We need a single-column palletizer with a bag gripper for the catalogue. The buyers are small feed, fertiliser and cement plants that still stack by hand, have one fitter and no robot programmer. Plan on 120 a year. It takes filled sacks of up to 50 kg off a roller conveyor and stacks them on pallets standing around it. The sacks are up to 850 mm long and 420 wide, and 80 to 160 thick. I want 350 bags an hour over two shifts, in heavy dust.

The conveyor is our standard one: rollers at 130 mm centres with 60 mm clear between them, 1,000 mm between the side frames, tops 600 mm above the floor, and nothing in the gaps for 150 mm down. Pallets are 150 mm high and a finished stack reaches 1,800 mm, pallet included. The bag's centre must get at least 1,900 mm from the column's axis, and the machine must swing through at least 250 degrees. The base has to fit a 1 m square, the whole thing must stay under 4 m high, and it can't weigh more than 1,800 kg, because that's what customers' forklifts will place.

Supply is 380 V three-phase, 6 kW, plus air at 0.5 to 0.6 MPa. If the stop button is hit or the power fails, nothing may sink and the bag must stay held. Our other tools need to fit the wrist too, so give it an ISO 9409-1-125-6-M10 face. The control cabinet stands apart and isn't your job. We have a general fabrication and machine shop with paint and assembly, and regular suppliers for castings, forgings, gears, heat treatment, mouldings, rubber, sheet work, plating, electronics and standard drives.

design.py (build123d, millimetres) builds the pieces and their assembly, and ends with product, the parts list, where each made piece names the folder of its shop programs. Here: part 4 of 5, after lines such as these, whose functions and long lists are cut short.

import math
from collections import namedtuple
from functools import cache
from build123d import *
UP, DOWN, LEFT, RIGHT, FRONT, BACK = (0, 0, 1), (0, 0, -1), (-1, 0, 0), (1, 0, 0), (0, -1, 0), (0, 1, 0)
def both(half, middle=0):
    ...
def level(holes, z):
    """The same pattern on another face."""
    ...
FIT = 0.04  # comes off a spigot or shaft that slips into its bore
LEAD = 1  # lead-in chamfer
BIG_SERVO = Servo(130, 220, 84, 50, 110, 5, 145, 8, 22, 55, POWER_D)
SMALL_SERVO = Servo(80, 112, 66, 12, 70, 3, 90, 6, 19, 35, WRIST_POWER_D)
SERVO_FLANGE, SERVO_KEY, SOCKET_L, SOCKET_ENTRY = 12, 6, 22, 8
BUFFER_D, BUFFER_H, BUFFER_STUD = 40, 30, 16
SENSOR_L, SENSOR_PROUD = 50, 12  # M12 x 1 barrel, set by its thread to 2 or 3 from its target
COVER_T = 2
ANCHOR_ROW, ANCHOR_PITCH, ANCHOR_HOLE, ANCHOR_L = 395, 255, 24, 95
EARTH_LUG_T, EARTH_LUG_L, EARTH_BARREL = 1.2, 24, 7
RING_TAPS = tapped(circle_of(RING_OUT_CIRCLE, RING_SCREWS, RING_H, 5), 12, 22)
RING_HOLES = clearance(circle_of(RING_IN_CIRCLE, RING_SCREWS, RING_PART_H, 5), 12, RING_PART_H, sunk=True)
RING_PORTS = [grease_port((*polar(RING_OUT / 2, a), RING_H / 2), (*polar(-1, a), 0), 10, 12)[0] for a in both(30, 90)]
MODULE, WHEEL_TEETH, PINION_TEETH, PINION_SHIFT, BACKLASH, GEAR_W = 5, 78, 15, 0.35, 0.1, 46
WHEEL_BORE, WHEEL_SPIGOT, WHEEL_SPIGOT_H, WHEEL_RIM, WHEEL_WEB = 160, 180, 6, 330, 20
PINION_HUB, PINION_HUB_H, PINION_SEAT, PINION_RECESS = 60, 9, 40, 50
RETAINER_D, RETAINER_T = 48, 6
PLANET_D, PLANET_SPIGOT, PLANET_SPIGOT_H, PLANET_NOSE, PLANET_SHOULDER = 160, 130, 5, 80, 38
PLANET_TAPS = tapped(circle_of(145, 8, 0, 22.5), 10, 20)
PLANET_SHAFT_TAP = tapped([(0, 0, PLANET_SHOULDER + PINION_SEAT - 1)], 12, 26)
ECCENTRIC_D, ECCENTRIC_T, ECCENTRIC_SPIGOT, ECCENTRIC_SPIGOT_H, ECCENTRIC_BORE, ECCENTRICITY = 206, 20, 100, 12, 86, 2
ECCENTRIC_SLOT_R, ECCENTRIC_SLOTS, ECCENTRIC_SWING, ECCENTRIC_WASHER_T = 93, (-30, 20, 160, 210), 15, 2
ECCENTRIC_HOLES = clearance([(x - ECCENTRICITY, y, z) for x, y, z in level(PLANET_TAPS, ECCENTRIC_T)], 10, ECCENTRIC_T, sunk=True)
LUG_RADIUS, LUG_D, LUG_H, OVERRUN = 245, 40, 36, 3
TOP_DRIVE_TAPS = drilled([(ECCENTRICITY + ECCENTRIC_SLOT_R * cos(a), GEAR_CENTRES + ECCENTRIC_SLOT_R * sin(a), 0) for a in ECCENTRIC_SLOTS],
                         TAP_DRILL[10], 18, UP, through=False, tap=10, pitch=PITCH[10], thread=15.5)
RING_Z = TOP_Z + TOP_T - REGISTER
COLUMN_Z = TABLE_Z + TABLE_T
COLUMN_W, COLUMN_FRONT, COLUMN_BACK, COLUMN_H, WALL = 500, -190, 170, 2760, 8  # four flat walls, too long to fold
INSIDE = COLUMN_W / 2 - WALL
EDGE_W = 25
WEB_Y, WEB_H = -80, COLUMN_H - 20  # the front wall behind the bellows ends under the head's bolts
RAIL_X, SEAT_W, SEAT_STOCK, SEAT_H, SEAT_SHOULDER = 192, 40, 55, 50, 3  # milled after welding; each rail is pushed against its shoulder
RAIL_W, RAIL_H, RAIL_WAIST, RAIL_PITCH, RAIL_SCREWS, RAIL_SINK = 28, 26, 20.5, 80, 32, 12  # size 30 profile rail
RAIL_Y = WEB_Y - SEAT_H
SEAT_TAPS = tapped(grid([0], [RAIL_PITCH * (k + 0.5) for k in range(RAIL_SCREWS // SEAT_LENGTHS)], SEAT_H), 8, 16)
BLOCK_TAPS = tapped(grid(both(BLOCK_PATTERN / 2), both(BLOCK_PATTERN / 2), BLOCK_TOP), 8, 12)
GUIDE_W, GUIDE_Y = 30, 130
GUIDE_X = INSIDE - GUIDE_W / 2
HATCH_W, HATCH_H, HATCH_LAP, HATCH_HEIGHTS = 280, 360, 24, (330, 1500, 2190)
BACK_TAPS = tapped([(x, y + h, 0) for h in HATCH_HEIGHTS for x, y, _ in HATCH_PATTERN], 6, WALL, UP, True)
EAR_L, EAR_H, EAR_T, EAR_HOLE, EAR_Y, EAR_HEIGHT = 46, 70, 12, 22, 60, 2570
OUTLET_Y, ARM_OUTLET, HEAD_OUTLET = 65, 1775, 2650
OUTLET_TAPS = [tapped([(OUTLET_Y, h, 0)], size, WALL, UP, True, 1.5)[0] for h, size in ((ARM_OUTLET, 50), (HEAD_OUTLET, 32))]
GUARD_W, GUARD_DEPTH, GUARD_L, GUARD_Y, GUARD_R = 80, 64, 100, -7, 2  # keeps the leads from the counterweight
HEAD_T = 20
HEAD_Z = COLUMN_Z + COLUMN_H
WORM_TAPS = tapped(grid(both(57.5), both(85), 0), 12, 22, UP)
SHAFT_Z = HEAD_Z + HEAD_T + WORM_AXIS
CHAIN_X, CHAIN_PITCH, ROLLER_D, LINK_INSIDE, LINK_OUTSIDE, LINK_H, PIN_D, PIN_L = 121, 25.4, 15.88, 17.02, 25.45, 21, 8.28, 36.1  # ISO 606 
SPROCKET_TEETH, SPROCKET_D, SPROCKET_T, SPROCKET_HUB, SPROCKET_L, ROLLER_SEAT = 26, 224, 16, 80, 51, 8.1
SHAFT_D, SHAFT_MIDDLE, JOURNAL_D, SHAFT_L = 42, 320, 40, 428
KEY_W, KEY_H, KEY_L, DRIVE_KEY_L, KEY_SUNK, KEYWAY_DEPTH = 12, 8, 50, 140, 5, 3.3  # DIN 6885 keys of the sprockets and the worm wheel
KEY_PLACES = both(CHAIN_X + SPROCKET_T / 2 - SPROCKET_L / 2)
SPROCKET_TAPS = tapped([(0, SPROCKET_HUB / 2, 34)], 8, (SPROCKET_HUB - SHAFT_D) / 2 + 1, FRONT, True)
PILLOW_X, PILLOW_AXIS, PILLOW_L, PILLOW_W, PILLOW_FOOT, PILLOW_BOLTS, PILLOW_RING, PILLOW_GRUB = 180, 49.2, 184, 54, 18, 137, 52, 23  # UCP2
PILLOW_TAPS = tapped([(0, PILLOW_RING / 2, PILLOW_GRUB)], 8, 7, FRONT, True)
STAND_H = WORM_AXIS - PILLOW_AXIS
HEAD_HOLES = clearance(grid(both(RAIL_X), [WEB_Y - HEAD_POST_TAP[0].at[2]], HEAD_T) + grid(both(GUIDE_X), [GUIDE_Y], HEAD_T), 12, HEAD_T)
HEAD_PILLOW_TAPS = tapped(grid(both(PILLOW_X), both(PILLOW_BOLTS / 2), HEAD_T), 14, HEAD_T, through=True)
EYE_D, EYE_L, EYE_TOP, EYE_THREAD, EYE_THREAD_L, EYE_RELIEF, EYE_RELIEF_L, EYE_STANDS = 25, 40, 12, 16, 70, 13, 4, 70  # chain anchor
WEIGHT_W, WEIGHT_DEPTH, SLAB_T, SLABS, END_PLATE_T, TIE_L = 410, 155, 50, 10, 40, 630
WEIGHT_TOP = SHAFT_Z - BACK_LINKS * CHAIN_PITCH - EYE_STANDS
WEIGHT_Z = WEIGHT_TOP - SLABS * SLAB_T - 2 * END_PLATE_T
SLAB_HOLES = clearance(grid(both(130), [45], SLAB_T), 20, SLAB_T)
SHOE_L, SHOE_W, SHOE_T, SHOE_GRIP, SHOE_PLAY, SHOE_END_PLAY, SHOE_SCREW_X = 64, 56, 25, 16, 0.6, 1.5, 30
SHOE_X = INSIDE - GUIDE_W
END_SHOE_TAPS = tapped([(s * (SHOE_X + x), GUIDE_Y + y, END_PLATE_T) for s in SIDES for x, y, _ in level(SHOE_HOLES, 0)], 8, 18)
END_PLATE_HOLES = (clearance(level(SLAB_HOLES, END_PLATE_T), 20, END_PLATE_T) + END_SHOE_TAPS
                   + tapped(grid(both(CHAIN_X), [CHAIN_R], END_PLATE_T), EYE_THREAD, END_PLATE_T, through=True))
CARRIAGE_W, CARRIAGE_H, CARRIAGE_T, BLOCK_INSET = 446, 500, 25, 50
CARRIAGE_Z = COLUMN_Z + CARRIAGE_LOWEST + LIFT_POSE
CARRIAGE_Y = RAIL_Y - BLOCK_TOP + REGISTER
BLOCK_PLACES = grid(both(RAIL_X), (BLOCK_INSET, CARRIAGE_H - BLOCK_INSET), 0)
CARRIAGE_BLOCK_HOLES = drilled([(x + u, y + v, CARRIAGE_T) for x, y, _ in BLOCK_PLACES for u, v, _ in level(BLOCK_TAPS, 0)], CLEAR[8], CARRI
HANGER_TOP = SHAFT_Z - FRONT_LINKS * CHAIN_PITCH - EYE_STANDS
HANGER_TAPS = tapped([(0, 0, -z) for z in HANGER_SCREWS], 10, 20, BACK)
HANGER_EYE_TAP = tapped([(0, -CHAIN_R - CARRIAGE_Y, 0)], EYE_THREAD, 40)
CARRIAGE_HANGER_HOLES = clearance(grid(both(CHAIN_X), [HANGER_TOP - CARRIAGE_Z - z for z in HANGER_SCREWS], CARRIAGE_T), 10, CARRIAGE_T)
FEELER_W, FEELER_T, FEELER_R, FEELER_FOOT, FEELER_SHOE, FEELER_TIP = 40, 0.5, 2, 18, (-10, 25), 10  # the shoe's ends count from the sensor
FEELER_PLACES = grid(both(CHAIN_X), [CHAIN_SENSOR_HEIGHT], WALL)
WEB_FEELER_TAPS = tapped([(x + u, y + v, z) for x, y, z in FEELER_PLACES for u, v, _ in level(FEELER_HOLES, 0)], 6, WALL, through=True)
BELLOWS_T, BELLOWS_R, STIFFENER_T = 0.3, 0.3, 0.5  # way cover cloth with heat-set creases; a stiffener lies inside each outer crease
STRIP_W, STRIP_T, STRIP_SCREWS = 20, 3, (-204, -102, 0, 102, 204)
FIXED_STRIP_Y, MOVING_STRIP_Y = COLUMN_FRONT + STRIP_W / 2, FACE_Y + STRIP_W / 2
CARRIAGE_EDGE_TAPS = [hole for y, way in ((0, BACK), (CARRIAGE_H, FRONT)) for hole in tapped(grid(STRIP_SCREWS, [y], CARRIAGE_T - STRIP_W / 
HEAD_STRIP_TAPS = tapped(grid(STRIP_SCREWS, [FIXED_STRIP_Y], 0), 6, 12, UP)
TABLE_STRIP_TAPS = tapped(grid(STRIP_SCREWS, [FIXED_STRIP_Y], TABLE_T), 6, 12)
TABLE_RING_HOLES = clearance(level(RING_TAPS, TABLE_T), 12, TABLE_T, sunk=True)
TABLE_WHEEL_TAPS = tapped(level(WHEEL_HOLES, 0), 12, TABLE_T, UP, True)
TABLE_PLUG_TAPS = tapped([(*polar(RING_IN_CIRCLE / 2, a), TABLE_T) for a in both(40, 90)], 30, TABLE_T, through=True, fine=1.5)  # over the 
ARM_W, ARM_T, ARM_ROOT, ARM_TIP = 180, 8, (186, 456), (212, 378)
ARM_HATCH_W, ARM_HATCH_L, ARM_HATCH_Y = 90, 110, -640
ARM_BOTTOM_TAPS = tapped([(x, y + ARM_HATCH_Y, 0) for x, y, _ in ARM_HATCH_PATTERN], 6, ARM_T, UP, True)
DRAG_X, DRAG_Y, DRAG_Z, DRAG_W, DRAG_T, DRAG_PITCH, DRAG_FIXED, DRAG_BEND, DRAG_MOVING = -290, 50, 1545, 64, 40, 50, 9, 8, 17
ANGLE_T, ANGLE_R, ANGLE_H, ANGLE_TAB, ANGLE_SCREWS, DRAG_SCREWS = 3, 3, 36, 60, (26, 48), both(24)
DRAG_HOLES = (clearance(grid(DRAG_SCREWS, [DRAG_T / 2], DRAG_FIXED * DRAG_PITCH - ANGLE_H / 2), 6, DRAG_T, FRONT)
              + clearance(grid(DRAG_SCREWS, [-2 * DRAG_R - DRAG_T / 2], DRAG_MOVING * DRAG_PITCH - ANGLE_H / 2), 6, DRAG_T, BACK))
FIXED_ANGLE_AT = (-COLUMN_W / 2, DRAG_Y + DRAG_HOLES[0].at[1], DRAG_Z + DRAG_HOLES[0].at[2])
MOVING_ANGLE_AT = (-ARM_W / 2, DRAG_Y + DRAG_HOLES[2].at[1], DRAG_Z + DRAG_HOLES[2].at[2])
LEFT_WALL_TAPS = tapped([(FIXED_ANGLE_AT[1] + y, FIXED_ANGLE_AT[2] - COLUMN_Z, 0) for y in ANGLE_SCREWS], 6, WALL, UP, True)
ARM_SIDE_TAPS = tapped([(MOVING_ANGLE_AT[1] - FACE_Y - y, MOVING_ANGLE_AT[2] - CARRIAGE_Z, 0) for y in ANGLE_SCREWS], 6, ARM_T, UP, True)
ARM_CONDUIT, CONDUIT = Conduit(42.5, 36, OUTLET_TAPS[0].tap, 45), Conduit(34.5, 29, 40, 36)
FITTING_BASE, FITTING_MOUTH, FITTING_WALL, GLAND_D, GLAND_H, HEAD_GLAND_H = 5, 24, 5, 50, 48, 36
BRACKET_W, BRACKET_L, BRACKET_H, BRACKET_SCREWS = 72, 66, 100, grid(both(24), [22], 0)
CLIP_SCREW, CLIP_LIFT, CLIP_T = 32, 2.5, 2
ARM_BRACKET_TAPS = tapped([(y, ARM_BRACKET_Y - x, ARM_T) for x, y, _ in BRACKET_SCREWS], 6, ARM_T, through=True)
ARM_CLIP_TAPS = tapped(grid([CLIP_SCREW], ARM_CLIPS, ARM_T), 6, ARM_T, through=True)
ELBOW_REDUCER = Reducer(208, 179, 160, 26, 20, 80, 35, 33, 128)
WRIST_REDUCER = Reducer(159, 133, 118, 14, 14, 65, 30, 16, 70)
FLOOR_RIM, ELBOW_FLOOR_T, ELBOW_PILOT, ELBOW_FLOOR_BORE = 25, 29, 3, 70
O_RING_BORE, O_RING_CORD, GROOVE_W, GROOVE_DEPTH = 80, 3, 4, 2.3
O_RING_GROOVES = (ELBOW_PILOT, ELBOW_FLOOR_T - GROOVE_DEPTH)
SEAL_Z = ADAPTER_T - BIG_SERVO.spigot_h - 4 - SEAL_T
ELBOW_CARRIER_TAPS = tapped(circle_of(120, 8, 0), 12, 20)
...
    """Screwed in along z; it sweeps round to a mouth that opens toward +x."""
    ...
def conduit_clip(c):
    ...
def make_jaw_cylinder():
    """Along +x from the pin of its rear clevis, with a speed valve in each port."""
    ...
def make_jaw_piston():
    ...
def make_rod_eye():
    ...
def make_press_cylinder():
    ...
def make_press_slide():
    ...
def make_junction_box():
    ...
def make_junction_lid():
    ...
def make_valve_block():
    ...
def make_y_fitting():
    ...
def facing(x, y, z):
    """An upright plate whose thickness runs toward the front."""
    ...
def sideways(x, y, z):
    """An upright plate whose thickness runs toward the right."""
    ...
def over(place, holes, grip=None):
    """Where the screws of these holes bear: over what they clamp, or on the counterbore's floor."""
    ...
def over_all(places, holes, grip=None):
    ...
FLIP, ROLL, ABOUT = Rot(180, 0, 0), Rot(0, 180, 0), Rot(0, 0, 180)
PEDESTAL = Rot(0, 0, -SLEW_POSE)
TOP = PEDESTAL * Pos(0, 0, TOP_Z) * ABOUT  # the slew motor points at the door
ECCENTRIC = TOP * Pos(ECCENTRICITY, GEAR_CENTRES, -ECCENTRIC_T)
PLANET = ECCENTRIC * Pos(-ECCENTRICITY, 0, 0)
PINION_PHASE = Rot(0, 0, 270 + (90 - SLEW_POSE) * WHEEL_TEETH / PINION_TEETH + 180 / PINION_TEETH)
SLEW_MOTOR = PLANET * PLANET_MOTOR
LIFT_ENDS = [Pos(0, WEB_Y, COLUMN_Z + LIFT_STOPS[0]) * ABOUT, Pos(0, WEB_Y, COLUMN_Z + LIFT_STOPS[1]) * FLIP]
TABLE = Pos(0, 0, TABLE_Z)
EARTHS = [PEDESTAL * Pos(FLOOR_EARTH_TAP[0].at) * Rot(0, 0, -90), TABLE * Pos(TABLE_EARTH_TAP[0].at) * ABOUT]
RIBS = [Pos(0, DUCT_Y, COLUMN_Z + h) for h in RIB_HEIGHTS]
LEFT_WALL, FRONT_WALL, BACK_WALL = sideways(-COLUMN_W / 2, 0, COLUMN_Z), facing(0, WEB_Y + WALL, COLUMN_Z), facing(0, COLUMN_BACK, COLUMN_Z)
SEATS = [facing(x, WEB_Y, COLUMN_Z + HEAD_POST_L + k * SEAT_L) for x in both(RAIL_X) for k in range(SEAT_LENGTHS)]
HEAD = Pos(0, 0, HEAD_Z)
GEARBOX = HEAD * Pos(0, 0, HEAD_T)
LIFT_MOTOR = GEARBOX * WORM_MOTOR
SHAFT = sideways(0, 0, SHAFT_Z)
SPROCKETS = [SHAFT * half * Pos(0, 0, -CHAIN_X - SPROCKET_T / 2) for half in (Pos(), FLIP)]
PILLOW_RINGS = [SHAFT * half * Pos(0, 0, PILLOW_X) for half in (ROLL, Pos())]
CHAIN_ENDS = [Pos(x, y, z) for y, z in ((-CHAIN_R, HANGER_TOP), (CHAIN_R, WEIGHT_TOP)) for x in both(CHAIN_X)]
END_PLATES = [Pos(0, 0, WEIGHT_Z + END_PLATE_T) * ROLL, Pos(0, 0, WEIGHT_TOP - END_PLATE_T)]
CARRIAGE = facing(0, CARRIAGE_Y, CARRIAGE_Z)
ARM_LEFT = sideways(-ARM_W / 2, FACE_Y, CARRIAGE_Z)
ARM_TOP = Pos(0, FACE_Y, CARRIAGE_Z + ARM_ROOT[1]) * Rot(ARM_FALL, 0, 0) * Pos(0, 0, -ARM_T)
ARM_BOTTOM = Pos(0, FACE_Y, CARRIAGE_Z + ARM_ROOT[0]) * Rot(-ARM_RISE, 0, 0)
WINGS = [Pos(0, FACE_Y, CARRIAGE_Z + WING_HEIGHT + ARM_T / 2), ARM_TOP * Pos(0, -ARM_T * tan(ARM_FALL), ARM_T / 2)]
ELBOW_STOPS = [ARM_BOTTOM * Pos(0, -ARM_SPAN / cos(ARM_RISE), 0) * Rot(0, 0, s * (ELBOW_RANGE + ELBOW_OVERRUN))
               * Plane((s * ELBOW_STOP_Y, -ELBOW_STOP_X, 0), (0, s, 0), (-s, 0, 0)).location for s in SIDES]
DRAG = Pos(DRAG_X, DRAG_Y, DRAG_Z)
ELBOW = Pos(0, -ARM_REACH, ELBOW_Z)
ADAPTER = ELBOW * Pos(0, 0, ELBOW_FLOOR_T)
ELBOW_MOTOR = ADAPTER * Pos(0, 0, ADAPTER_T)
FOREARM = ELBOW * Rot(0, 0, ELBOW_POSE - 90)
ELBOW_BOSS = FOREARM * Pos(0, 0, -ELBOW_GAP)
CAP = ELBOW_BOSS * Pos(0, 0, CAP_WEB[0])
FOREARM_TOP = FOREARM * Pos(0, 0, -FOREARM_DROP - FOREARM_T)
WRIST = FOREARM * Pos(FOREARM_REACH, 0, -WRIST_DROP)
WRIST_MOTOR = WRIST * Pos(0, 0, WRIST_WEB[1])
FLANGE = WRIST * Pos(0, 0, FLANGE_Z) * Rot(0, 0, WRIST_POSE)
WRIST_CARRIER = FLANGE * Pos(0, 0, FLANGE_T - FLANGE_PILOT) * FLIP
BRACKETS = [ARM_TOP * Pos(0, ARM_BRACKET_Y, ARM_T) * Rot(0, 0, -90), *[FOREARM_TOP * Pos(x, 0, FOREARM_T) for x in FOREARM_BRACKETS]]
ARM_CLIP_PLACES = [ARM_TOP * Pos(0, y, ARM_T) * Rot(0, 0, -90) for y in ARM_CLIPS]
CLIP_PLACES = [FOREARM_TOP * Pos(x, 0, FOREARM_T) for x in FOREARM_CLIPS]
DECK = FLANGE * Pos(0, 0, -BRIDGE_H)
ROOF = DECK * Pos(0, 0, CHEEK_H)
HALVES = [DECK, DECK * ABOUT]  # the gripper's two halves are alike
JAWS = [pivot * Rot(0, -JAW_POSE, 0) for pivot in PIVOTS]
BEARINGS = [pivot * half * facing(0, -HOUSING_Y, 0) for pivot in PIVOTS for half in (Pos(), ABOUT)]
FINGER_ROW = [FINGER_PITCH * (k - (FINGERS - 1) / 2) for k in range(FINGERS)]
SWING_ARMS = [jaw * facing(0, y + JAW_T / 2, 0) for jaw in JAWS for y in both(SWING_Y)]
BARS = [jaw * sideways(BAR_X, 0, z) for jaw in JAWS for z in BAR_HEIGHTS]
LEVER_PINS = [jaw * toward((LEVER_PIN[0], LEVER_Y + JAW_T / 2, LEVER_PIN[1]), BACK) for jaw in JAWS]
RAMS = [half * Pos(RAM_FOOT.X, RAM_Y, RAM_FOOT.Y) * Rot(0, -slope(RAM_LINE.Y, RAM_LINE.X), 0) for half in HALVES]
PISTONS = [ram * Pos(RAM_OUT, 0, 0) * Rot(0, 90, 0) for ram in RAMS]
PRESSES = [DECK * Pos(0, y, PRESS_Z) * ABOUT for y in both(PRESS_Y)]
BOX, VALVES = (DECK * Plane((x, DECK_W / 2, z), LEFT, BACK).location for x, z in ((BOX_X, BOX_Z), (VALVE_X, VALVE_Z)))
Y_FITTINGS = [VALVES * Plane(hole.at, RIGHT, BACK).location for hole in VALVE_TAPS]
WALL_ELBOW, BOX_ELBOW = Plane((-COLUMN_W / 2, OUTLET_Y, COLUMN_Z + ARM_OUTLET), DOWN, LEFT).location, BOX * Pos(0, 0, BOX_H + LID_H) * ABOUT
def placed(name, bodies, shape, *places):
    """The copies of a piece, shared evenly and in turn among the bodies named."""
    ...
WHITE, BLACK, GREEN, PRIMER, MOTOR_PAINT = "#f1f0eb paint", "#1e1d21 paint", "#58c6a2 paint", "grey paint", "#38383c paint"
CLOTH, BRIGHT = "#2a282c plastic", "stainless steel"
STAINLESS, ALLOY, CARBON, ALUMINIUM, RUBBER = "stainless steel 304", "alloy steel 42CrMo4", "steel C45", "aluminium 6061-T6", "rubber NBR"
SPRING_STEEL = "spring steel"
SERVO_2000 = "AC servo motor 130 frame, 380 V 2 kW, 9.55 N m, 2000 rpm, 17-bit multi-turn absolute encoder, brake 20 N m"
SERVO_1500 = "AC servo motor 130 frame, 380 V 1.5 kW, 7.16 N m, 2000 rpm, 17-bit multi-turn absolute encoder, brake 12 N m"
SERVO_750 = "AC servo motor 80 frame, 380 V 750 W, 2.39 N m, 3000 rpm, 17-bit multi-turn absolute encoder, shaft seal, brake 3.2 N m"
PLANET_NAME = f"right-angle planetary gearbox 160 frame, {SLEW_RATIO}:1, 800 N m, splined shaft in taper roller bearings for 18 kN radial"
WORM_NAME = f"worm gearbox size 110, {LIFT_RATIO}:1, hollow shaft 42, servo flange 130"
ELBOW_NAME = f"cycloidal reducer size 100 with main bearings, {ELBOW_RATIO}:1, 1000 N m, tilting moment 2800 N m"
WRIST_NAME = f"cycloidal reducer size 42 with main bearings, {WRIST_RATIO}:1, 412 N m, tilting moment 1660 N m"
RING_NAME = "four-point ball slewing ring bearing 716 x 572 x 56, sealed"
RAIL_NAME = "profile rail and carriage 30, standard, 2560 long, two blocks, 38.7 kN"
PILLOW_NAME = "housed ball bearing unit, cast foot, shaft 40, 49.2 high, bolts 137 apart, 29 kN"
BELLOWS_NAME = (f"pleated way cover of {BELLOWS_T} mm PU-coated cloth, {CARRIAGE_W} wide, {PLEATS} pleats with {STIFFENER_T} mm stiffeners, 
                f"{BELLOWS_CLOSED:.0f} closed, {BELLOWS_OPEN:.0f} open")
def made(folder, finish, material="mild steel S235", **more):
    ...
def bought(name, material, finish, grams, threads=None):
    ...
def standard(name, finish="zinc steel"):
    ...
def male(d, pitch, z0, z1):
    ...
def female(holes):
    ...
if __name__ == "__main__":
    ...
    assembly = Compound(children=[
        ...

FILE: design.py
        *placed("Slew gearbox screw", "pedestal", cap_screw(10, 25), *over(ECCENTRIC, ECCENTRIC_HOLES)),  # Slew gearbox screw
        *placed("Eccentric flange", "pedestal", make_eccentric_flange(), ECCENTRIC),  # Eccentric flange
        *placed("Eccentric washer", "pedestal", sleeve(20, 10.5, 0, ECCENTRIC_WASHER_T), *over(TOP, TOP_DRIVE_TAPS, ECCENTRIC_T)),  # Eccentric washer
        *placed("Eccentric screw", "pedestal", cap_screw(10, 35), *over(TOP, TOP_DRIVE_TAPS, ECCENTRIC_T + ECCENTRIC_WASHER_T)),  # Eccentric screw
        *placed("Slew motor", "pedestal", servo_case(BIG_SERVO), SLEW_MOTOR),  # Slew motor
        *placed("Slew motor rotor", "slew rotor", servo_rotor(BIG_SERVO), SLEW_MOTOR),  # Slew motor rotor
        *placed("Slew motor screw", "pedestal", cap_screw(8, 25), *over(PLANET, motor_taps(PLANET_MOTOR), SERVO_FLANGE)),  # Slew motor screw
        *placed("Slew pinion", "slew pinion", make_slew_pinion(), PLANET * PINION_PHASE * Pos(0, 0, PLANET_SHOULDER)),  # Slew pinion
        *placed("Pinion retainer", "slew pinion", make_pinion_retainer(), PLANET * Pos(0, 0, PLANET_SHOULDER + PINION_SEAT)),  # Pinion retainer
        *placed("Pinion bolt", "slew pinion", hex_bolt(12, 25), PLANET * Pos(0, 0, PLANET_SHOULDER + PINION_SEAT + RETAINER_T)),  # Pinion bolt
        *placed("Slewing ring inner", "pedestal", make_ring_inner(), PEDESTAL * Pos(0, 0, RING_Z)),  # Slewing ring inner
        *placed("Slewing ring outer", "column", make_ring_outer(), Pos(0, 0, RING_Z)),  # Slewing ring outer
        *placed("Ring bolt", "pedestal", cap_screw(12, 50), *over(PEDESTAL * Pos(0, 0, RING_Z), RING_HOLES)),  # Ring bolt
        *placed("Grease nipple", "column, forearm", make_grease_nipple(),
                *over(Pos(0, 0, RING_Z), RING_PORTS, 0), *over(CAP, CAP_PORT, 0), *over(WRIST, WRIST_PORT, 0)),  # Grease nipple
        # column
        *placed("Turntable", "column", make_turntable(), TABLE),  # Turntable
        *placed("Turntable screw", "column", cap_screw(12, 25), *over(TABLE, TABLE_RING_HOLES)),  # Turntable screw
        *placed("Access plug", "column", screw_plug(30, 12, 17), *over(TABLE, TABLE_PLUG_TAPS, 0)),  # Access plug
        *placed("Earth lug", "pedestal, column", make_earth_lug(), *EARTHS),  # Earth lug
        *placed("Earth screw", "pedestal, column", cap_screw(6, 12), *[at * Pos(0, 0, EARTH_LUG_T) for at in EARTHS]),  # Earth screw
        *placed("Slew wheel", "column", make_slew_wheel(), TABLE * Pos(0, 0, -GEAR_W)),  # Slew wheel
        *placed("Wheel screw", "column", cap_screw(12, 40), *over(TABLE, TABLE_WHEEL_TAPS, WHEEL_WEB)),  # Wheel screw
        *placed("Slew lug", "column", make_slew_lug(), TABLE * Pos(0, LUG_RADIUS, 0)),  # Slew lug
        *placed("Left wall", "column", make_left_wall(), LEFT_WALL),  # Left wall
        *placed("Right wall", "column", make_right_wall(), sideways(INSIDE, 0, COLUMN_Z)),  # Right wall
        *placed("Front wall", "column", make_front_wall(), FRONT_WALL),  # Front wall
        *placed("Back wall", "column", make_back_wall(), BACK_WALL),  # Back wall
        *placed("Column rib", "column", make_column_rib(), *RIBS),  # Column rib
        *placed("Rib grommet", "column", make_rib_grommet(), *RIBS),  # Rib grommet
        *placed("Lead guard", "column", make_lead_guard(),
                *[Plane((GUARD_DEPTH - INSIDE, GUARD_Y, COLUMN_Z + h), UP, BACK).location for h in (ARM_OUTLET, HEAD_OUTLET)]),  # Lead guard
        *placed("Lift stop", "column", make_lift_stop(), *LIFT_ENDS),  # Lift stop
        *placed("Edge strip", "column", make_edge_strip(), *[Pos(x, COLUMN_FRONT + WALL / 2, COLUMN_Z) for x in both((COLUMN_W - EDGE_W) / 2)]),  # Edge strip
        *placed("Rail seat", "column", make_rail_seat(), *SEATS),  # Rail seat
        *placed("Head post", "column", make_head_post(), *[facing(x, WEB_Y, HEAD_Z) for x in both(RAIL_X)]),  # Head post
        *placed("Weight guide", "column", make_weight_guide(), *[Pos(x, GUIDE_Y, COLUMN_Z) for x in both(GUIDE_X)]),  # Weight guide
        *placed("Lifting ear", "column", make_lifting_ear(),
                *[Pos(0, EAR_Y, COLUMN_Z + EAR_HEIGHT) * half * facing(COLUMN_W / 2, EAR_T / 2, 0) for half in (ABOUT, Pos())]),  # Lifting ear
        *placed("Back cover", "column", make_back_cover(), *[BACK_WALL * Pos(0, h, -COVER_T) for h in HATCH_HEIGHTS]),  # Back cover
        *placed("Back cover screw", "column", button_screw(10), *over(BACK_WALL, BACK_TAPS, COVER_T)),  # Back cover screw
        *placed("Rail", "column", make_rail(), *[facing(x, RAIL_Y, COLUMN_Z + COLUMN_H / 2) for x in both(RAIL_X)]),  # Rail
        *placed("Rail screw", "column", cap_screw(8, 25), *over_all(SEATS, SEAT_TAPS, RAIL_H - RAIL_SINK)),  # Rail screw
        *placed("Lower bellows", "column", make_lower_bellows(), Pos(0, 0, COLUMN_Z)),  # Lower bellows
        *placed("Upper bellows", "column", make_upper_bellows(), HEAD * ROLL),  # Upper bellows
        *placed("Bellows strip", "column, carriage", make_bellows_strip(), *[Pos(0, FIXED_STRIP_Y, z) for z in (COLUMN_Z + BELLOWS_T, HEAD_Z - BELLOWS_T - STRIP_T)],
                *[Pos(0, MOVING_STRIP_Y, CARRIAGE_Z + z) for z in (-BELLOWS_T - STRIP_T, CARRIAGE_H + BELLOWS_T)]),  # Bellows strip
        *placed("Fixed strip bolt", "column", hex_bolt(6, 12),
                *over(TABLE, TABLE_STRIP_TAPS, BELLOWS_T + STRIP_T), *over(HEAD, HEAD_STRIP_TAPS, BELLOWS_T + STRIP_T)),  # Fixed strip bolt
        *placed("Moving strip bolt", "carriage", hex_bolt(6, 12), *over(CARRIAGE, CARRIAGE_EDGE_TAPS, BELLOWS_T + STRIP_T)),  # Moving strip bolt
        # head drive and counterweight
        *placed("Head plate", "column", make_head_plate(), HEAD),  # Head plate
        *placed("Head screw", "column", cap_screw(12, 35), *over(HEAD, HEAD_HOLES, 0)),  # Head screw

        *placed("Bearing stand", "column", make_bearing_stand(), *[GEARBOX * Pos(x, 0, 0) * Rot(0, 0, 90) for x in both(PILLOW_X)]),  # Bearing stand
        *placed("Lift gearbox", "column", make_worm_case(), GEARBOX),  # Lift gearbox
        *placed("Lift gearbox wheel", "sprocket shaft", make_worm_wheel(), SHAFT),  # Lift gearbox wheel
        *placed("Lift gearbox worm", "lift rotor", make_worm(), LIFT_MOTOR),  # Lift gearbox worm
        *placed("Lift gearbox screw", "column", cap_screw(12, 35), *over(GEARBOX, WORM_TAPS, HEAD_T)),  # Lift gearbox screw
        *placed("Lift motor", "column", servo_case(BIG_SERVO), LIFT_MOTOR),  # Lift motor
        *placed("Lift motor rotor", "lift rotor", servo_rotor(BIG_SERVO), LIFT_MOTOR),  # Lift motor rotor
        *placed("Lift motor screw", "column", cap_screw(8, 25), *over(GEARBOX, motor_taps(WORM_MOTOR), SERVO_FLANGE)),  # Lift motor screw
        *placed("Sprocket shaft", "sprocket shaft", make_sprocket_shaft(), SHAFT),  # Sprocket shaft
        *placed("Shaft key", "sprocket shaft", parallel_key(KEY_L), *[SHAFT * Pos(SHAFT_D / 2 - KEY_SUNK, 0, z) for z in KEY_PLACES]),  # Shaft key
        *placed("Drive key", "sprocket shaft", parallel_key(DRIVE_KEY_L), SHAFT * Pos(SHAFT_D / 2 - KEY_SUNK, 0, 0)),  # Drive key
        *placed("Sprocket", "sprocket shaft", make_sprocket(), *SPROCKETS),  # Sprocket
        *placed("Sprocket set screw", "sprocket shaft", set_screw(8, 16),
                *over_all(SPROCKETS, SPROCKET_TAPS, 16 - (SPROCKET_HUB - SHAFT_D + FIT) / 2)),  # Sprocket set screw
        *placed("Pillow block", "column", make_pillow_housing(), *[GEARBOX * Pos(x, 0, STAND_H) for x in both(PILLOW_X)]),  # Pillow block
        *placed("Pillow block ring", "sprocket shaft", make_pillow_ring(), *PILLOW_RINGS),  # Pillow block ring
        *placed("Pillow set screw", "sprocket shaft", set_screw(8, 8),
                *over_all(PILLOW_RINGS, PILLOW_TAPS, 8 - (PILLOW_RING - JOURNAL_D + FIT / 2) / 2)),  # Pillow set screw
        *placed("Pillow washer", "column", sleeve(28, 15, 0, 2.5), *over(HEAD, HEAD_PILLOW_TAPS, STAND_H + PILLOW_FOOT)),  # Pillow washer
        *placed("Pillow bolt", "column", hex_bolt(14, 120), *over(HEAD, HEAD_PILLOW_TAPS, STAND_H + PILLOW_FOOT + 2.5)),  # Pillow bolt
        *placed("Lift chain", "column", make_lift_chain(), *[Pos(x, 0, SHAFT_Z) for x in both(CHAIN_X)]),  # Lift chain
        *placed("Chain anchor", "carriage, counterweight", make_chain_anchor(), *[end * Pos(0, 0, EYE_STANDS) for end in CHAIN_ENDS]),  # Chain anchor
        *placed("Chain lock nut", "carriage, counterweight", nut(16, 24, 14.8), *CHAIN_ENDS),  # Chain lock nut
        *placed("Chain feeler", "column", make_chain_feeler(), *[FRONT_WALL * Pos(at) for at in FEELER_PLACES]),  # Chain feeler
        *placed("Feeler bolt", "column", hex_bolt(6, 12), *over(FRONT_WALL, WEB_FEELER_TAPS, FEELER_T)),  # Feeler bolt
        *placed("Weight end plate", "counterweight", make_weight_end_plate(), *END_PLATES),  # Weight end plate
        *placed("Weight slab", "counterweight", make_weight_slab(), *[Pos(0, 0, WEIGHT_Z + END_PLATE_T + k * SLAB_T) for k in range(SLABS)]),  # Weight slab
        *placed("Tie rod", "counterweight", sleeve(20, 0, -TIE_L, 0, LEAD), *[Pos(at) for at in level(SLAB_HOLES, (WEIGHT_Z + WEIGHT_TOP + TIE_L) / 2)]),  # Tie rod
        *placed("Tie nut", "counterweight", nut(20, 30, 18), *over_all(END_PLATES, END_PLATE_HOLES[:2], 0)),  # Tie nut
        *placed("Weight shoe", "counterweight", make_weight_shoe(),
                *[plate * Pos(0, GUIDE_Y, END_PLATE_T) * half * Pos(SHOE_X, 0, 0) for plate in END_PLATES for half in (Pos(), ABOUT)]),  # Weight shoe
        *placed("Shoe screw", "counterweight", shoulder_screw(10, SHOE_T, 8, 13), *over_all(END_PLATES, END_SHOE_TAPS, SHOE_T)),  # Shoe screw
        # carriage and fixed arm
        *placed("Carriage plate", "carriage", make_carriage_plate(), CARRIAGE),  # Carriage plate
        *placed("Guide block", "carriage", make_guide_block(), *[facing(x, RAIL_Y, CARRIAGE_Z + z) for x, z, _ in BLOCK_PLACES]),  # Guide block
        *placed("Block screw", "carriage", cap_screw(8, 20), *over(CARRIAGE, CARRIAGE_BLOCK_HOLES)),  # Block screw
        *placed("Anchor block", "carriage", make_anchor_block(), *[Pos(x, CARRIAGE_Y, HANGER_TOP) for x in both(CHAIN_X)]),  # Anchor block
        *placed("Anchor block screw", "carriage", cap_screw(10, 40), *over(CARRIAGE, CARRIAGE_HANGER_HOLES, 0)),  # Anchor block screw
        *placed("Striker", "carriage", make_striker(), Pos(0, CARRIAGE_Y, CARRIAGE_Z + CARRIAGE_H / 2)),  # Striker
        *placed("Arm left side", "carriage", make_arm_left_side(), ARM_LEFT),  # Arm left side
        *placed("Arm right side", "carriage", make_arm_right_side(), ARM_LEFT * Pos(0, 0, ARM_W - ARM_T)),  # Arm right side
        *placed("Arm top", "carriage", make_arm_top(), ARM_TOP),  # Arm top
        *placed("Arm bottom", "carriage", make_arm_bottom(), ARM_BOTTOM),  # Arm bottom
        *placed("Lower gusset", "carriage", make_lower_gusset(), *[ARM_LEFT * Pos(0, ARM_ROOT[0], z) for z in (0, ARM_W - ARM_T)]),  # Lower gusset
        *placed("Side gusset", "carriage", make_side_gusset(),
                *[wing * half * Pos(ARM_W / 2, 0, -ARM_T / 2) for half in (ROLL, Pos()) for wing in WINGS]),  # Side gusset
        *placed("Elbow stop", "carriage", make_stop_block(), *ELBOW_STOPS),  # Elbow stop
        *placed("Arm cover", "carriage", make_arm_cover(), ARM_BOTTOM * Pos(0, ARM_HATCH_Y, -COVER_T)),  # Arm cover
        *placed("Arm cover screw", "carriage", button_screw(10), *over(ARM_BOTTOM, ARM_BOTTOM_TAPS, COVER_T)),  # Arm cover screw
        # elbow
        *placed("Elbow floor", "carriage", make_elbow_floor(), ELBOW),  # Elbow floor
        *placed("Elbow housing", "carriage", make_elbow_housing(), ELBOW * Pos(0, 0, FLOOR_RIM)),  # Elbow housing
        *placed("Elbow O-ring", "carriage", o_ring(O_RING_BORE), *[ELBOW * Pos(0, 0, z + GROOVE_DEPTH / 2) for z in O_RING_GROOVES]),  # Elbow O-ring
        *placed("Elbow reducer carrier", "carriage", reducer_carrier(ELBOW_REDUCER, ELBOW_CARRIER_TAPS, ELBOW_REDUCER.carrier, 0),
                ELBOW * Pos(0, 0, ELBOW_PILOT)),  # Elbow reducer carrier
        *placed("Elbow reducer case", "forearm", reducer_case(ELBOW_REDUCER, ELBOW_BOSS_TAPS), FOREARM * Pos(0, 0, ELBOW_PILOT)),  # Elbow reducer case
        *placed("Elbow input gear", "elbow rotor", input_gear(ELBOW_REDUCER, BIG_SERVO), ELBOW_MOTOR),  # Elbow input gear
        *placed("Elbow gear screw", "elbow rotor", cap_screw(8, 80), *over(ELBOW_MOTOR, gear_hole(ELBOW_REDUCER, BIG_SERVO))),  # Elbow gear screw
        *placed("Elbow carrier screw", "carriage", cap_screw(12, 30), *over(ELBOW, ELBOW_FLOOR_HOLES)),  # Elbow carrier screw
        *placed("Elbow case screw", "forearm", cap_screw(8, 35), *over(ELBOW_BOSS, ELBOW_BOSS_TAPS, ELBOW_REDUCER.flange_t)),  # Elbow case screw
        *placed("Elbow adapter", "carriage", make_elbow_adapter(), ADAPTER),  # Elbow adapter
        *placed("Elbow seal", "carriage", make_shaft_seal(), ADAPTER * Pos(0, 0, SEAL_Z)),  # Elbow seal
        *placed("Adapter screw", "carriage", cap_screw(8, 40), *over(ADAPTER, ADAPTER_HOLES, 0)),  # Adapter screw
        *placed("Elbow motor", "carriage", servo_case(BIG_SERVO), ELBOW_MOTOR),  # Elbow motor
        *placed("Elbow motor rotor", "elbow rotor", servo_rotor(BIG_SERVO), ELBOW_MOTOR),  # Elbow motor rotor
        *placed("Elbow motor screw", "carriage", cap_screw(8, 25), *over(ADAPTER, ADAPTER_TAPS, SERVO_FLANGE)),  # Elbow motor screw
        *placed("Grease plug", "carriage, gripper", screw_plug(14, 10, 7), *over(ELBOW, ELBOW_OUTLET, 0), *over(WRIST_CARRIER, WRIST_DRAIN, 0)),  # Grease plug
        # forearm and wrist
        *placed("Elbow boss", "forearm", make_elbow_boss(), ELBOW_BOSS),  # Elbow boss
        *placed("Grease cap", "forearm", make_grease_cap(), CAP),  # Grease cap
        *placed("Cap O-ring", "forearm", o_ring(CAP_O_RING), CAP * Pos(0, 0, -GROOVE_DEPTH / 2)),  # Cap O-ring
        *placed("Grease cap screw", "forearm", cap_screw(6, 20), *over(CAP, CAP_HOLES, 0)),  # Grease cap screw
        *placed("Elbow cover", "forearm", make_elbow_cover(), ELBOW_BOSS * Pos(0, 0, -ELBOW_BOSS_H - ELBOW_COVER_T)),  # Elbow cover
        *placed("Elbow cover screw", "forearm", button_screw(12), *over(ELBOW_BOSS, ELBOW_COVER_TAPS, ELBOW_COVER_T)),  # Elbow cover screw
        *placed("Forearm top", "forearm", make_forearm_top(), FOREARM_TOP),  # Forearm top
        *placed("Forearm bottom", "forearm", make_forearm_bottom(), FOREARM_TOP * Pos(0, 0, -FOREARM_WEB - FOREARM_T)),  # Forearm bottom
        *placed("Forearm side", "forearm", make_forearm_side(),
                *[FOREARM_TOP * Pos(0, 0, -FOREARM_WEB / 2) * half * Pos(SIDE_ROOT) * Rot(0, 0, FOREARM_TAPER) for half in (Pos(), FLIP)]),  # Forearm side
        *placed("Wrist boss", "forearm", make_wrist_boss(), WRIST),  # Wrist boss
        *placed("Wrist reducer case", "forearm", reducer_case(WRIST_REDUCER, WRIST_REDUCER_TAPS), WRIST * Pos(0, 0, WRIST_CARRIER_Z) * FLIP),  # Wrist reducer case
        *placed("Wrist reducer carrier", "gripper", reducer_carrier(WRIST_REDUCER, WRIST_CARRIER_TAPS + WRIST_DRAIN, FLANGE_SECTION.inside[-1][0], -WRIST_DRAIN[0].depth),
                WRIST_CARRIER),  # Wrist reducer carrier
        *placed("Wrist input gear", "wrist rotor", input_gear(WRIST_REDUCER, SMALL_SERVO), WRIST_MOTOR),  # Wrist input gear
        *placed("Wrist gear screw", "wrist rotor", cap_screw(6, 40), *over(WRIST_MOTOR, gear_hole(WRIST_REDUCER, SMALL_SERVO))),  # Wrist gear screw
        *placed("Wrist case screw", "forearm", cap_screw(6, 25), *over(WRIST, WRIST_REDUCER_TAPS, WRIST_REDUCER.flange_t)),  # Wrist case screw
        *placed("Wrist motor", "forearm", servo_case(SMALL_SERVO), WRIST_MOTOR),  # Wrist motor
        *placed("Wrist motor rotor", "wrist rotor", servo_rotor(SMALL_SERVO), WRIST_MOTOR),  # Wrist motor rotor
        *placed("Wrist motor screw", "forearm", cap_screw(6, 20), *over(WRIST, WRIST_MOTOR_TAPS, SERVO_FLANGE)),  # Wrist motor screw
        *placed("Tool flange", "gripper", make_tool_flange(), FLANGE),  # Tool flange
        *placed("Tool flange screw", "gripper", cap_screw(8, 20), *over(FLANGE, FLANGE_HOLES)),  # Tool flange screw
        *placed("Centring ring", "gripper", make_centring_ring(), FLANGE * Pos(0, 0, -MOUNT_RECESS_H)),  # Centring ring
        *placed("Flange dowel", "gripper", sleeve(DOWEL_D, 0, 0, 20, LEAD), FLANGE * Pos(FLANGE_CIRCLE / 2, 0, -8)),  # Flange dowel
        *placed("Mount plate", "gripper", make_mount_plate(), FLANGE * Pos(0, 0, -MOUNT_T)),  # Mount plate
        *placed("Mount bolt", "gripper", hex_bolt(10, 30), *over(FLANGE, FLANGE_TAPS, MOUNT_T)),  # Mount bolt
        # drag chain and conduit fittings
        *placed("Drag chain", "column", make_drag_chain(), DRAG),  # Drag chain
        *placed("Fixed drag bracket", "column", make_fixed_drag_bracket(), Pos(FIXED_ANGLE_AT)),  # Fixed drag bracket
        *placed("Moving drag bracket", "carriage", make_moving_drag_bracket(), Pos(MOVING_ANGLE_AT) * FLIP),  # Moving drag bracket
        *placed("Drag bracket screw", "column, carriage", button_screw(10),
                *over(LEFT_WALL, LEFT_WALL_TAPS, ANGLE_T), *over(ARM_LEFT, ARM_SIDE_TAPS, ANGLE_T)),  # Drag bracket screw
        *placed("Drag chain screw", "column, carriage", cap_screw(6, 55), *over(DRAG, DRAG_HOLES, ANGLE_T)),  # Drag chain screw
        *placed("Drag chain nut", "column, carriage", nut(6, 10, 5.2), *over(DRAG, DRAG_HOLES, -DRAG_T - 5.2)),  # Drag chain nut
        *placed("Conduit elbow", "column", conduit_elbow(ARM_CONDUIT), WALL_ELBOW),  # Conduit elbow
        *placed("Box elbow", "gripper", conduit_elbow(CONDUIT), BOX_ELBOW),  # Box elbow
        *placed("Head gland", "column", gland(OUTLET_TAPS[1].tap, 24, 40, HEAD_GLAND_H, WALL), *over(LEFT_WALL, OUTLET_TAPS[1:], 0)),  # Head gland
        *placed("Conduit bracket", "carriage, forearm, forearm", make_conduit_bracket(), *BRACKETS),  # Conduit bracket
        *placed("Conduit bracket bolt", "carriage, forearm, forearm", hex_bolt(6, 12),
                *over(ARM_TOP, ARM_BRACKET_TAPS, ANGLE_T), *over(FOREARM_TOP, FOREARM_BRACKET_TAPS, ANGLE_T)),  # Conduit bracket bolt
        *placed("Conduit gland", "carriage, forearm, forearm", gland(CONDUIT.thread, CONDUIT.bore, GLAND_D, GLAND_H, 11),
                *[at * Pos(0, 0, BRACKET_H) for at in BRACKETS]),  # Conduit gland
        *placed("Gland nut", "carriage, forearm, forearm", nut(CONDUIT.thread, 46, 6), *[at * Pos(0, 0, BRACKET_H - ANGLE_T - 6) for at in BRACKETS]),  # Gland nut
        *placed("Arm conduit clip", "carriage", conduit_clip(ARM_CONDUIT), *ARM_CLIP_PLACES),  # Arm conduit clip
        *placed("Conduit clip", "forearm", conduit_clip(CONDUIT), *CLIP_PLACES),  # Conduit clip
        *placed("Clip screw", "carriage, carriage, forearm, forearm, forearm", button_screw(10),
                *over(ARM_TOP, ARM_CLIP_TAPS, CLIP_T), *over(FOREARM_TOP, FOREARM_CLIP_TAPS, CLIP_T)),  # Clip screw
        # gripper frame
        *placed("Gripper deck", "gripper", make_gripper_deck(), DECK),  # Gripper deck
        *placed("Bridge arch", "gripper", make_bridge_arch(), *[half * sideways(ROOF_L / 2, 0, 0) for half in HALVES]),  # Bridge arch
        *placed("Bridge side", "gripper", make_bridge_side(), *[half * facing(0, ROOF_W / 2, 0) for half in HALVES]),  # Bridge side
        *placed("Bridge top", "gripper", make_bridge_top(), ROOF),  # Bridge top
        *placed("Bridge screw", "gripper", cap_screw(10, 25), *over(ROOF, ROOF_TAPS, MOUNT_T)),  # Bridge screw
        *placed("Bridge dowel", "gripper", sleeve(DOWEL_D, 0, 0, 20, LEAD), *over(ROOF, ROOF_DOWELS, -ROOF_T)),  # Bridge dowel
        *placed("Deck stringer", "gripper", make_deck_stringer(), *[half * Pos(0, STRINGER_Y, -DECK_T) for half in HALVES]),  # Deck stringer
        *placed("Deck rib", "gripper", make_deck_rib(), *[half * Pos(0, RAM_Y, 0) for half in HALVES]),  # Deck rib
        *placed("Cylinder lug", "gripper", make_cylinder_lug(), *[half * Pos(RAM_FOOT.X, RAM_Y, 0) for half in HALVES]),  # Cylinder lug
        *placed("Press bracket", "gripper", make_press_bracket(), *[DECK * sideways(PRESS_T / 2, y, 0) for y in both(PRESS_Y)]),  # Press bracket
        *placed("Bearing seat", "gripper", make_bearing_seat(), *BEARINGS),  # Bearing seat
        *placed("Jaw bearing", "gripper", make_jaw_bearing(), *[at * Pos(0, 0, BEARING_W / 2) for at in BEARINGS]),  # Jaw bearing
        *placed("Jaw bearing ball", "right jaw, left jaw", make_jaw_bearing_ball(), *[at * Pos(0, 0, BEARING_W / 2) for at in BEARINGS]),  # Jaw bearing ball
        *placed("Seat bolt", "gripper", hex_bolt(8, 20), *over(DECK, DECK_HOLES, 0)),  # Seat bolt
        # jaws and their cylinders
        *placed("Jaw shaft", "right jaw, left jaw", make_jaw_shaft(), *[jaw * facing(0, 0, 0) for jaw in JAWS]),  # Jaw shaft
        *placed("Swing arm", "right jaw, left jaw", make_swing_arm(), *SWING_ARMS),  # Swing arm
        *placed("Swing set screw", "right jaw, left jaw", set_screw(6, 10),
                *over_all(SWING_ARMS, SWING_SET_TAP, 10 - SWING_BOSS + (JAW_SHAFT_D - FIT) / 2)),  # Swing set screw
        *placed("Jaw lever", "right jaw, left jaw", make_jaw_lever(), *[jaw * facing(0, LEVER_Y + JAW_T / 2, 0) for jaw in JAWS]),  # Jaw lever
        *placed("Finger bar", "right jaw, left jaw", make_finger_bar(), *BARS),  # Finger bar
        *placed("Finger post", "right jaw, left jaw", make_finger_post(),
                *[jaw * Pos(BAR_X - POST_W / 2, y, POST_TOP) for jaw in JAWS for y in FINGER_ROW]),  # Finger post
        *placed("Finger", "right jaw, left jaw", make_finger(), *[jaw * facing(0, y + JAW_T / 2, 0) for jaw in JAWS for y in FINGER_ROW]),  # Finger
        *placed("Bar screw", "right jaw, left jaw", cap_screw(6, 25), *over_all(BARS, BAR_HOLES, 0)),  # Bar screw
        *placed("Eye spacer", "right jaw, left jaw", make_eye_spacer(), *LEVER_PINS),  # Eye spacer
        *placed("Eye screw", "right jaw, left jaw", shoulder_screw(ROD_EYE_BORE, EYE_SCREW_L, 12, 18),
                *[pin * Pos(0, 0, EYE_SCREW_L) for pin in LEVER_PINS]),  # Eye screw
        *placed("Eye lock nut", "right jaw, left jaw", nut(12, 18, 6), *[pin * Pos(0, 0, -JAW_T) * FLIP for pin in LEVER_PINS]),  # Eye lock nut
        *placed("Jaw cylinder", "right cylinder, left cylinder", make_jaw_cylinder(), *RAMS),  # Jaw cylinder
        *placed("Jaw piston", "right rod, left rod", make_jaw_piston(), *PISTONS),  # Jaw piston
        *placed("Rod nut", "right rod, left rod", nut(16, 24, ROD_NUT_H), *[at * Pos(0, 0, ROD_SHOULDER) for at in PISTONS]),  # Rod nut
        *placed("Rod eye", "right rod, left rod", make_rod_eye(), *[at * Pos(0, 0, RAM_SHORTEST) for at in PISTONS]),  # Rod eye
        *placed("Clevis screw", "right cylinder, left cylinder", shoulder_screw(CLEVIS_PIN, 60, 10, 16),
                *[ram * toward((0, -30, 0), FRONT) for ram in RAMS]),  # Clevis screw
        *placed("Clevis nut", "right cylinder, left cylinder", nut(10, 16, 11.4), *[ram * toward((0, 30, 0), BACK) for ram in RAMS]),  # Clevis nut
        # press pads, valves and junction box
        *placed("Press cylinder", "gripper", make_press_cylinder(), *PRESSES),  # Press cylinder
        *placed("Press slide", "near press, far press", make_press_slide(), *PRESSES),  # Press slide
        *placed("Press screw", "gripper", button_screw(12), *over_all(PRESSES, PRESS_TAPS, PRESS_BRACKET_T)),  # Press screw
        *placed("Press pad", "near press, far press", make_press_pad(), *[at * Pos(0, 0, PAD_Z - PAD_T) for at in PRESSES]),  # Press pad

        *placed("Pad facing", "near press, far press", make_pad_facing(), *[at * Pos(0, 0, PAD_Z - PAD_T - FACING_T) for at in PRESSES]),  # Pad facing
        *placed("Pad screw", "near press, far press", button_screw(12), *over_all(PRESSES, PAD_TAPS, PAD_T)),  # Pad screw
        *placed("Valve block", "gripper", make_valve_block(), VALVES),  # Valve block
        *placed("Valve screw", "gripper", cap_screw(4, 16), *over(VALVES, VALVE_HOLES, 0)),  # Valve screw
        *placed("Y fitting", "gripper", make_y_fitting(), *Y_FITTINGS),  # Y fitting
        *placed("Junction box", "gripper", make_junction_box(), BOX),  # Junction box
        *placed("Box screw", "gripper", button_screw(8), *over(BOX, BOX_HOLES, 0)),  # Box screw
        *placed("Gripper board", "gripper", make_gripper_board(), BOX * Pos(0, 0, BOX_BOSS)),  # Gripper board
        *placed("Board screw", "gripper", cap_screw(3, 6), *over(BOX, BOARD_TAPS, BOARD_T)),  # Board screw
        *placed("Junction lid", "gripper", make_junction_lid(), BOX * Pos(0, 0, BOX_H)),  # Junction lid
        *placed("Lid screw", "gripper", cap_screw(4, 20), *over(BOX, LID_TAPS, LID_H)),  # Lid screw
    ])

    pieces = {
        "Floor plate": made("floor_plate", BLACK),
        "Drum": made("drum", BLACK),
        "Pedestal gusset": made("pedestal_gusset", BLACK),
        "Pedestal top": made("pedestal_top", BLACK),
        "Connector boss": made("connector_boss", BLACK),
        "Base connector": bought("heavy-duty modular connector size 24B with hood: 12 x 40 A, earth, 72 signal contacts, air module", "aluminium", "black paint", 1100),
        "Connector screw": standard("ISO4762 M4x12"),
        "Terminal box": bought("distribution box with keyed sockets, 600 V 30 A, earth bar and air bulkhead", "aluminium", "grey paint", 2600),
        "Terminal box screw": standard("ISO4762 M6x12"),
        "Pedestal door": made("pedestal_door", BLACK),
        "Door screw": standard("ISO7380 M6x12", "blackened steel"),
        "Anchor stud": standard(f"ROD M20x{ANCHOR_L}"),  # a chemical anchor, without the 170 that is bonded into the concrete
        "Anchor washer": standard("ISO7089 M20"),
        "Anchor nut": standard("ISO4032 M20"),
        "Stop block": made("stop_block", BLACK),
        "Buffer": bought("polyurethane stop buffer 40 x 30, 90 Shore A, stud M8", "rubber", "black rubber", 70, male(8, 1.25, 0, -BUFFER_STUD)),
        "Limit sensor": bought("inductive proximity sensor M12 x 1 with lock nut, range 4 mm, 24 V PNP", "brass", "nickel", 30, male(12, 1, 0, SENSOR_PROUD - SENSOR_L)),
        "Slew gearbox": bought(PLANET_NAME, "steel", "dark grey paint", 19000, female(PLANET_TAPS + motor_taps(PLANET_MOTOR))),
        "Slew gearbox output": bought(PLANET_NAME, "steel", "steel", 7500, female(PLANET_SHAFT_TAP)),
        "Slew gearbox input": bought(PLANET_NAME, "steel", "steel", 1100),
        "Slew gearbox screw": standard("ISO4762 M10x25", "blackened steel"),
        "Eccentric flange": made("eccentric_flange", "blackened steel", CARBON),
        "Eccentric washer": standard("ISO7089 M10"),
        "Eccentric screw": standard("ISO4762 M10x35", "blackened steel"),
        "Slew motor": bought(SERVO_2000, "aluminium", MOTOR_PAINT, 9000),
        "Slew motor rotor": bought(SERVO_2000, "steel", "steel", 3800),
        "Slew motor screw": standard("ISO4762 M8x25", "blackened steel"),
        "Slew pinion": made("slew_pinion", "blackened steel", ALLOY),
        "Pinion retainer": made("pinion_retainer", "blackened steel", CARBON),
        "Pinion bolt": standard("ISO4017 M12x25"),
        "Slewing ring inner": bought(RING_NAME, "steel", "blackened steel", 21000),
        "Slewing ring outer": bought(RING_NAME, "steel", "blackened steel", 23000, female(RING_TAPS + RING_PORTS)),
        "Ring bolt": standard("ISO4762 M12x50", "blackened steel"),
        "Grease nipple": bought("straight cone-head grease nipple M10 x 1", "steel", "zinc steel", 6, male(10, 1, 0, -5.5)),
        "Turntable": made("turntable", WHITE),
        "Turntable screw": standard("ISO4762 M12x25"),
        "Access plug": bought("headless taper screw plug M30 x 1.5", "steel", "zinc steel", 55, male(30, 1.5, 0, -12)),
        "Earth lug": bought("crimp ring terminal M6, 6 mm2", "copper", "tin", 3),
        "Earth screw": standard("ISO4762 M6x12"),
        "Slew wheel": made("slew_wheel", "blackened steel", ALLOY),
        "Wheel screw": standard("ISO4762 M12x40", "blackened steel"),
        "Slew lug": made("slew_lug", WHITE),
        "Left wall": made("left_wall", WHITE),
        "Right wall": made("right_wall", WHITE),
        "Front wall": made("front_wall", WHITE),
        "Back wall": made("back_wall", WHITE),
        "Column rib": made("column_rib", WHITE),
        "Rib grommet": bought("slit multi-cable grommet 132 x 44, twelve ways", "rubber EPDM", "black rubber", 85),
        "Lead guard": made("lead_guard", WHITE),
        "Lift stop": made("lift_stop", WHITE),
        "Edge strip": made("edge_strip", WHITE),
        "Rail seat": made("rail_seat", WHITE),
        "Head post": made("head_post", WHITE),
        "Weight guide": made("weight_guide", WHITE),
        "Lifting ear": made("lifting_ear", WHITE),
        "Back cover": made("back_cover", WHITE),
        "Back cover screw": standard("ISO7380 M6x10"),
        "Rail": bought(RAIL_NAME, "bearing steel", "ground steel", 11400),
        "Rail screw": standard("ISO4762 M8x25", "blackened steel"),
        # each pleat of the bellows has a plastic stiffener whose tabs slide behind the edge strips
        "Lower bellows": bought(BELLOWS_NAME + ", lower", "fabric", CLOTH, 900),
        "Upper bellows": bought(BELLOWS_NAME + ", upper", "fabric", CLOTH, 900),
        "Bellows strip": made("bellows_strip", BLACK),
        "Fixed strip bolt": standard("ISO4017 M6x12", "blackened steel"),
        "Moving strip bolt": standard("ISO4017 M6x12"),
        "Head plate": made("head_plate", WHITE),
        "Head screw": standard("ISO4762 M12x35"),
        "Bearing stand": made("bearing_stand", WHITE),
        "Lift gearbox": bought(WORM_NAME, "cast iron", "#77787a paint", 24000, female(WORM_TAPS + motor_taps(WORM_MOTOR))),
        "Lift gearbox wheel": bought(WORM_NAME, "bronze", "steel", 8000),  # a bronze rim cast on a steel hollow shaft
        "Lift gearbox worm": bought(WORM_NAME, "steel", "steel", 3000),
        "Lift gearbox screw": standard("ISO4762 M12x35", "blackened steel"),
        "Lift motor": bought(SERVO_2000, "aluminium", MOTOR_PAINT, 9000),
        "Lift motor rotor": bought(SERVO_2000, "steel", "steel", 3800),
        "Lift motor screw": standard("ISO4762 M8x25", "blackened steel"),
        "Sprocket shaft": made("sprocket_shaft", "blackened steel", ALLOY),
        "Shaft key": bought(f"parallel key DIN 6885 A 12 x 8 x {KEY_L}", "steel", "steel", 36),
        "Drive key": bought(f"parallel key DIN 6885 A 12 x 8 x {DRIVE_KEY_L}", "steel", "steel", 103),
        "Sprocket": made("sprocket", "steel", CARBON),
        "Sprocket set screw": standard("ISO4026 M8x16", "blackened steel"),
        "Pillow block": bought(PILLOW_NAME, "cast iron", "#3b4552 paint", 1720),
        "Pillow block ring": bought(PILLOW_NAME, "bearing steel", "steel", 280, female(PILLOW_TAPS)),
        "Pillow set screw": standard("ISO4026 M8x8", "blackened steel"),
        "Pillow washer": standard("ISO7089 M14"),
        "Pillow bolt": standard("ISO4017 M14x120"),
        "Lift chain": bought("roller chain 16B-1, 109 pitches with two connecting links, 60 kN", "steel", "blackened steel", 7500),
        "Chain anchor": made("chain_anchor", "blackened steel", ALLOY, threads=male(EYE_THREAD, 2, EYE_BASE - EYE_RELIEF_L, EYE_BASE - EYE_THREAD_L)),
        "Chain lock nut": standard("ISO4032 M16"),
        "Chain feeler": made("chain_feeler", "blackened steel", SPRING_STEEL, flexible=True),
        "Feeler bolt": standard("ISO4017 M6x12"),
        "Weight end plate": made("weight_end_plate", PRIMER, threads=female(END_PLATE_HOLES)),
        "Weight slab": made("weight_slab", PRIMER),
        "Tie rod": standard(f"ROD M20x{TIE_L}"),
        "Tie nut": standard("ISO4032 M20"),
        "Weight shoe": made("weight_shoe", "white plastic", "PA6"),
        "Shoe screw": bought("ground fitted bolt 10 x 25, M8, class 12.9", "steel", "blackened steel", 28, male(8, 1.25, -SHOE_T, -SHOE_T - 13)),
        "Carriage plate": made("carriage_plate", WHITE),
        "Guide block": bought(RAIL_NAME, "bearing steel", "ground steel", 880, female(BLOCK_TAPS)),
        "Block screw": standard("ISO4762 M8x20", "blackened steel"),
        "Anchor block": made("anchor_block", "blackened steel", threads=female(HANGER_TAPS + HANGER_EYE_TAP)),
        "Anchor block screw": standard("ISO4762 M10x40", "blackened steel"),
        "Striker": made("striker", WHITE),
        "Arm left side": made("arm_left_side", WHITE),
        "Arm right side": made("arm_right_side", WHITE),
        "Arm top": made("arm_top", WHITE),
        "Arm bottom": made("arm_bottom", WHITE),
        "Lower gusset": made("lower_gusset", WHITE),
        "Side gusset": made("side_gusset", WHITE),
        "Elbow stop": made("stop_block", WHITE),
        "Arm cover": made("arm_cover", WHITE),
        "Arm cover screw": standard("ISO7380 M6x10"),
        "Elbow floor": made("elbow_floor", WHITE),
        "Elbow housing": made("elbow_housing", WHITE),
        "Elbow O-ring": standard(f"ORING {O_RING_BORE}x{O_RING_CORD}", "black rubber"),
        "Elbow reducer carrier": bought(ELBOW_NAME, "steel", "steel", 7500, female(ELBOW_CARRIER_TAPS)),
        "Elbow reducer case": bought(ELBOW_NAME, "steel", "blackened steel", 4200),
        "Elbow input gear": bought(ELBOW_NAME, "steel", "steel", 600),
        "Elbow gear screw": standard("ISO4762 M8x80", "blackened steel"),
        "Elbow carrier screw": standard("ISO4762 M12x30", "blackened steel"),
        "Elbow case screw": standard("ISO4762 M8x35", "blackened steel"),
        "Elbow adapter": made("elbow_adapter", "aluminium", ALUMINIUM),
        "Elbow seal": bought("rotary shaft seal 35 x 52 x 7, NBR", "rubber NBR", "black rubber", 14),
        "Adapter screw": standard("ISO4762 M8x40", "blackened steel"),
        "Elbow motor": bought(SERVO_1500, "aluminium", MOTOR_PAINT, 8200),
        "Elbow motor rotor": bought(SERVO_1500, "steel", "steel", 3300, female(shaft_tap(BIG_SERVO))),
        "Elbow motor screw": standard("ISO4762 M8x25", "blackened steel"),
        "Grease plug": bought("headless taper screw plug M14 x 1.5", "steel", "zinc steel", 9, male(14, 1.5, 0, -10)),
        "Elbow boss": made("elbow_boss", WHITE),
        "Grease cap": made("grease_cap", "aluminium", ALUMINIUM),
        "Cap O-ring": standard(f"ORING {CAP_O_RING}x{O_RING_CORD}", "black rubber"),
        "Grease cap screw": standard("ISO4762 M6x20", "blackened steel"),
        "Elbow cover": made("elbow_cover", WHITE),
        "Elbow cover screw": standard("ISO7380 M6x12"),
        "Forearm top": made("forearm_top", WHITE),
        "Forearm bottom": made("forearm_bottom", WHITE),
        "Forearm side": made("forearm_side", WHITE),
        "Wrist boss": made("wrist_boss", WHITE),
        "Wrist reducer case": bought(WRIST_NAME, "steel", "blackened steel", 2200),
        "Wrist reducer carrier": bought(WRIST_NAME, "steel", "steel", 4100, female(WRIST_CARRIER_TAPS + WRIST_DRAIN)),
        "Wrist input gear": bought(WRIST_NAME, "steel", "steel", 200),
        "Wrist gear screw": standard("ISO4762 M6x40", "blackened steel"),
        "Wrist case screw": standard("ISO4762 M6x25", "blackened steel"),
        "Wrist motor": bought(SERVO_750, "aluminium", MOTOR_PAINT, 2700),
        "Wrist motor rotor": bought(SERVO_750, "steel", "steel", 900, female(shaft_tap(SMALL_SERVO))),
        "Wrist motor screw": standard("ISO4762 M6x20", "blackened steel"),
        "Tool flange": made("tool_flange", "zinc steel", CARBON),
        "Tool flange screw": standard("ISO4762 M8x20", "blackened steel"),
        "Centring ring": made("centring_ring", "blackened steel", CARBON),
        "Flange dowel": standard("ISO2338 10x20"),
        "Mount plate": made("mount_plate", "aluminium", ALUMINIUM),
        "Mount bolt": standard("ISO4017 M10x30"),
        "Drag chain": bought("cable drag chain 34 x 34, pitch 50, R125, 34 links with end pieces", "PA6", "black plastic", 2200),
        "Fixed drag bracket": made("fixed_drag_bracket", BLACK),
        "Moving drag bracket": made("moving_drag_bracket", BLACK),
        "Drag bracket screw": standard("ISO7380 M6x10", "blackened steel"),
        "Drag chain screw": standard("ISO4762 M6x55", "blackened steel"),
        "Drag chain nut": standard("ISO4032 M6", "blackened steel"),
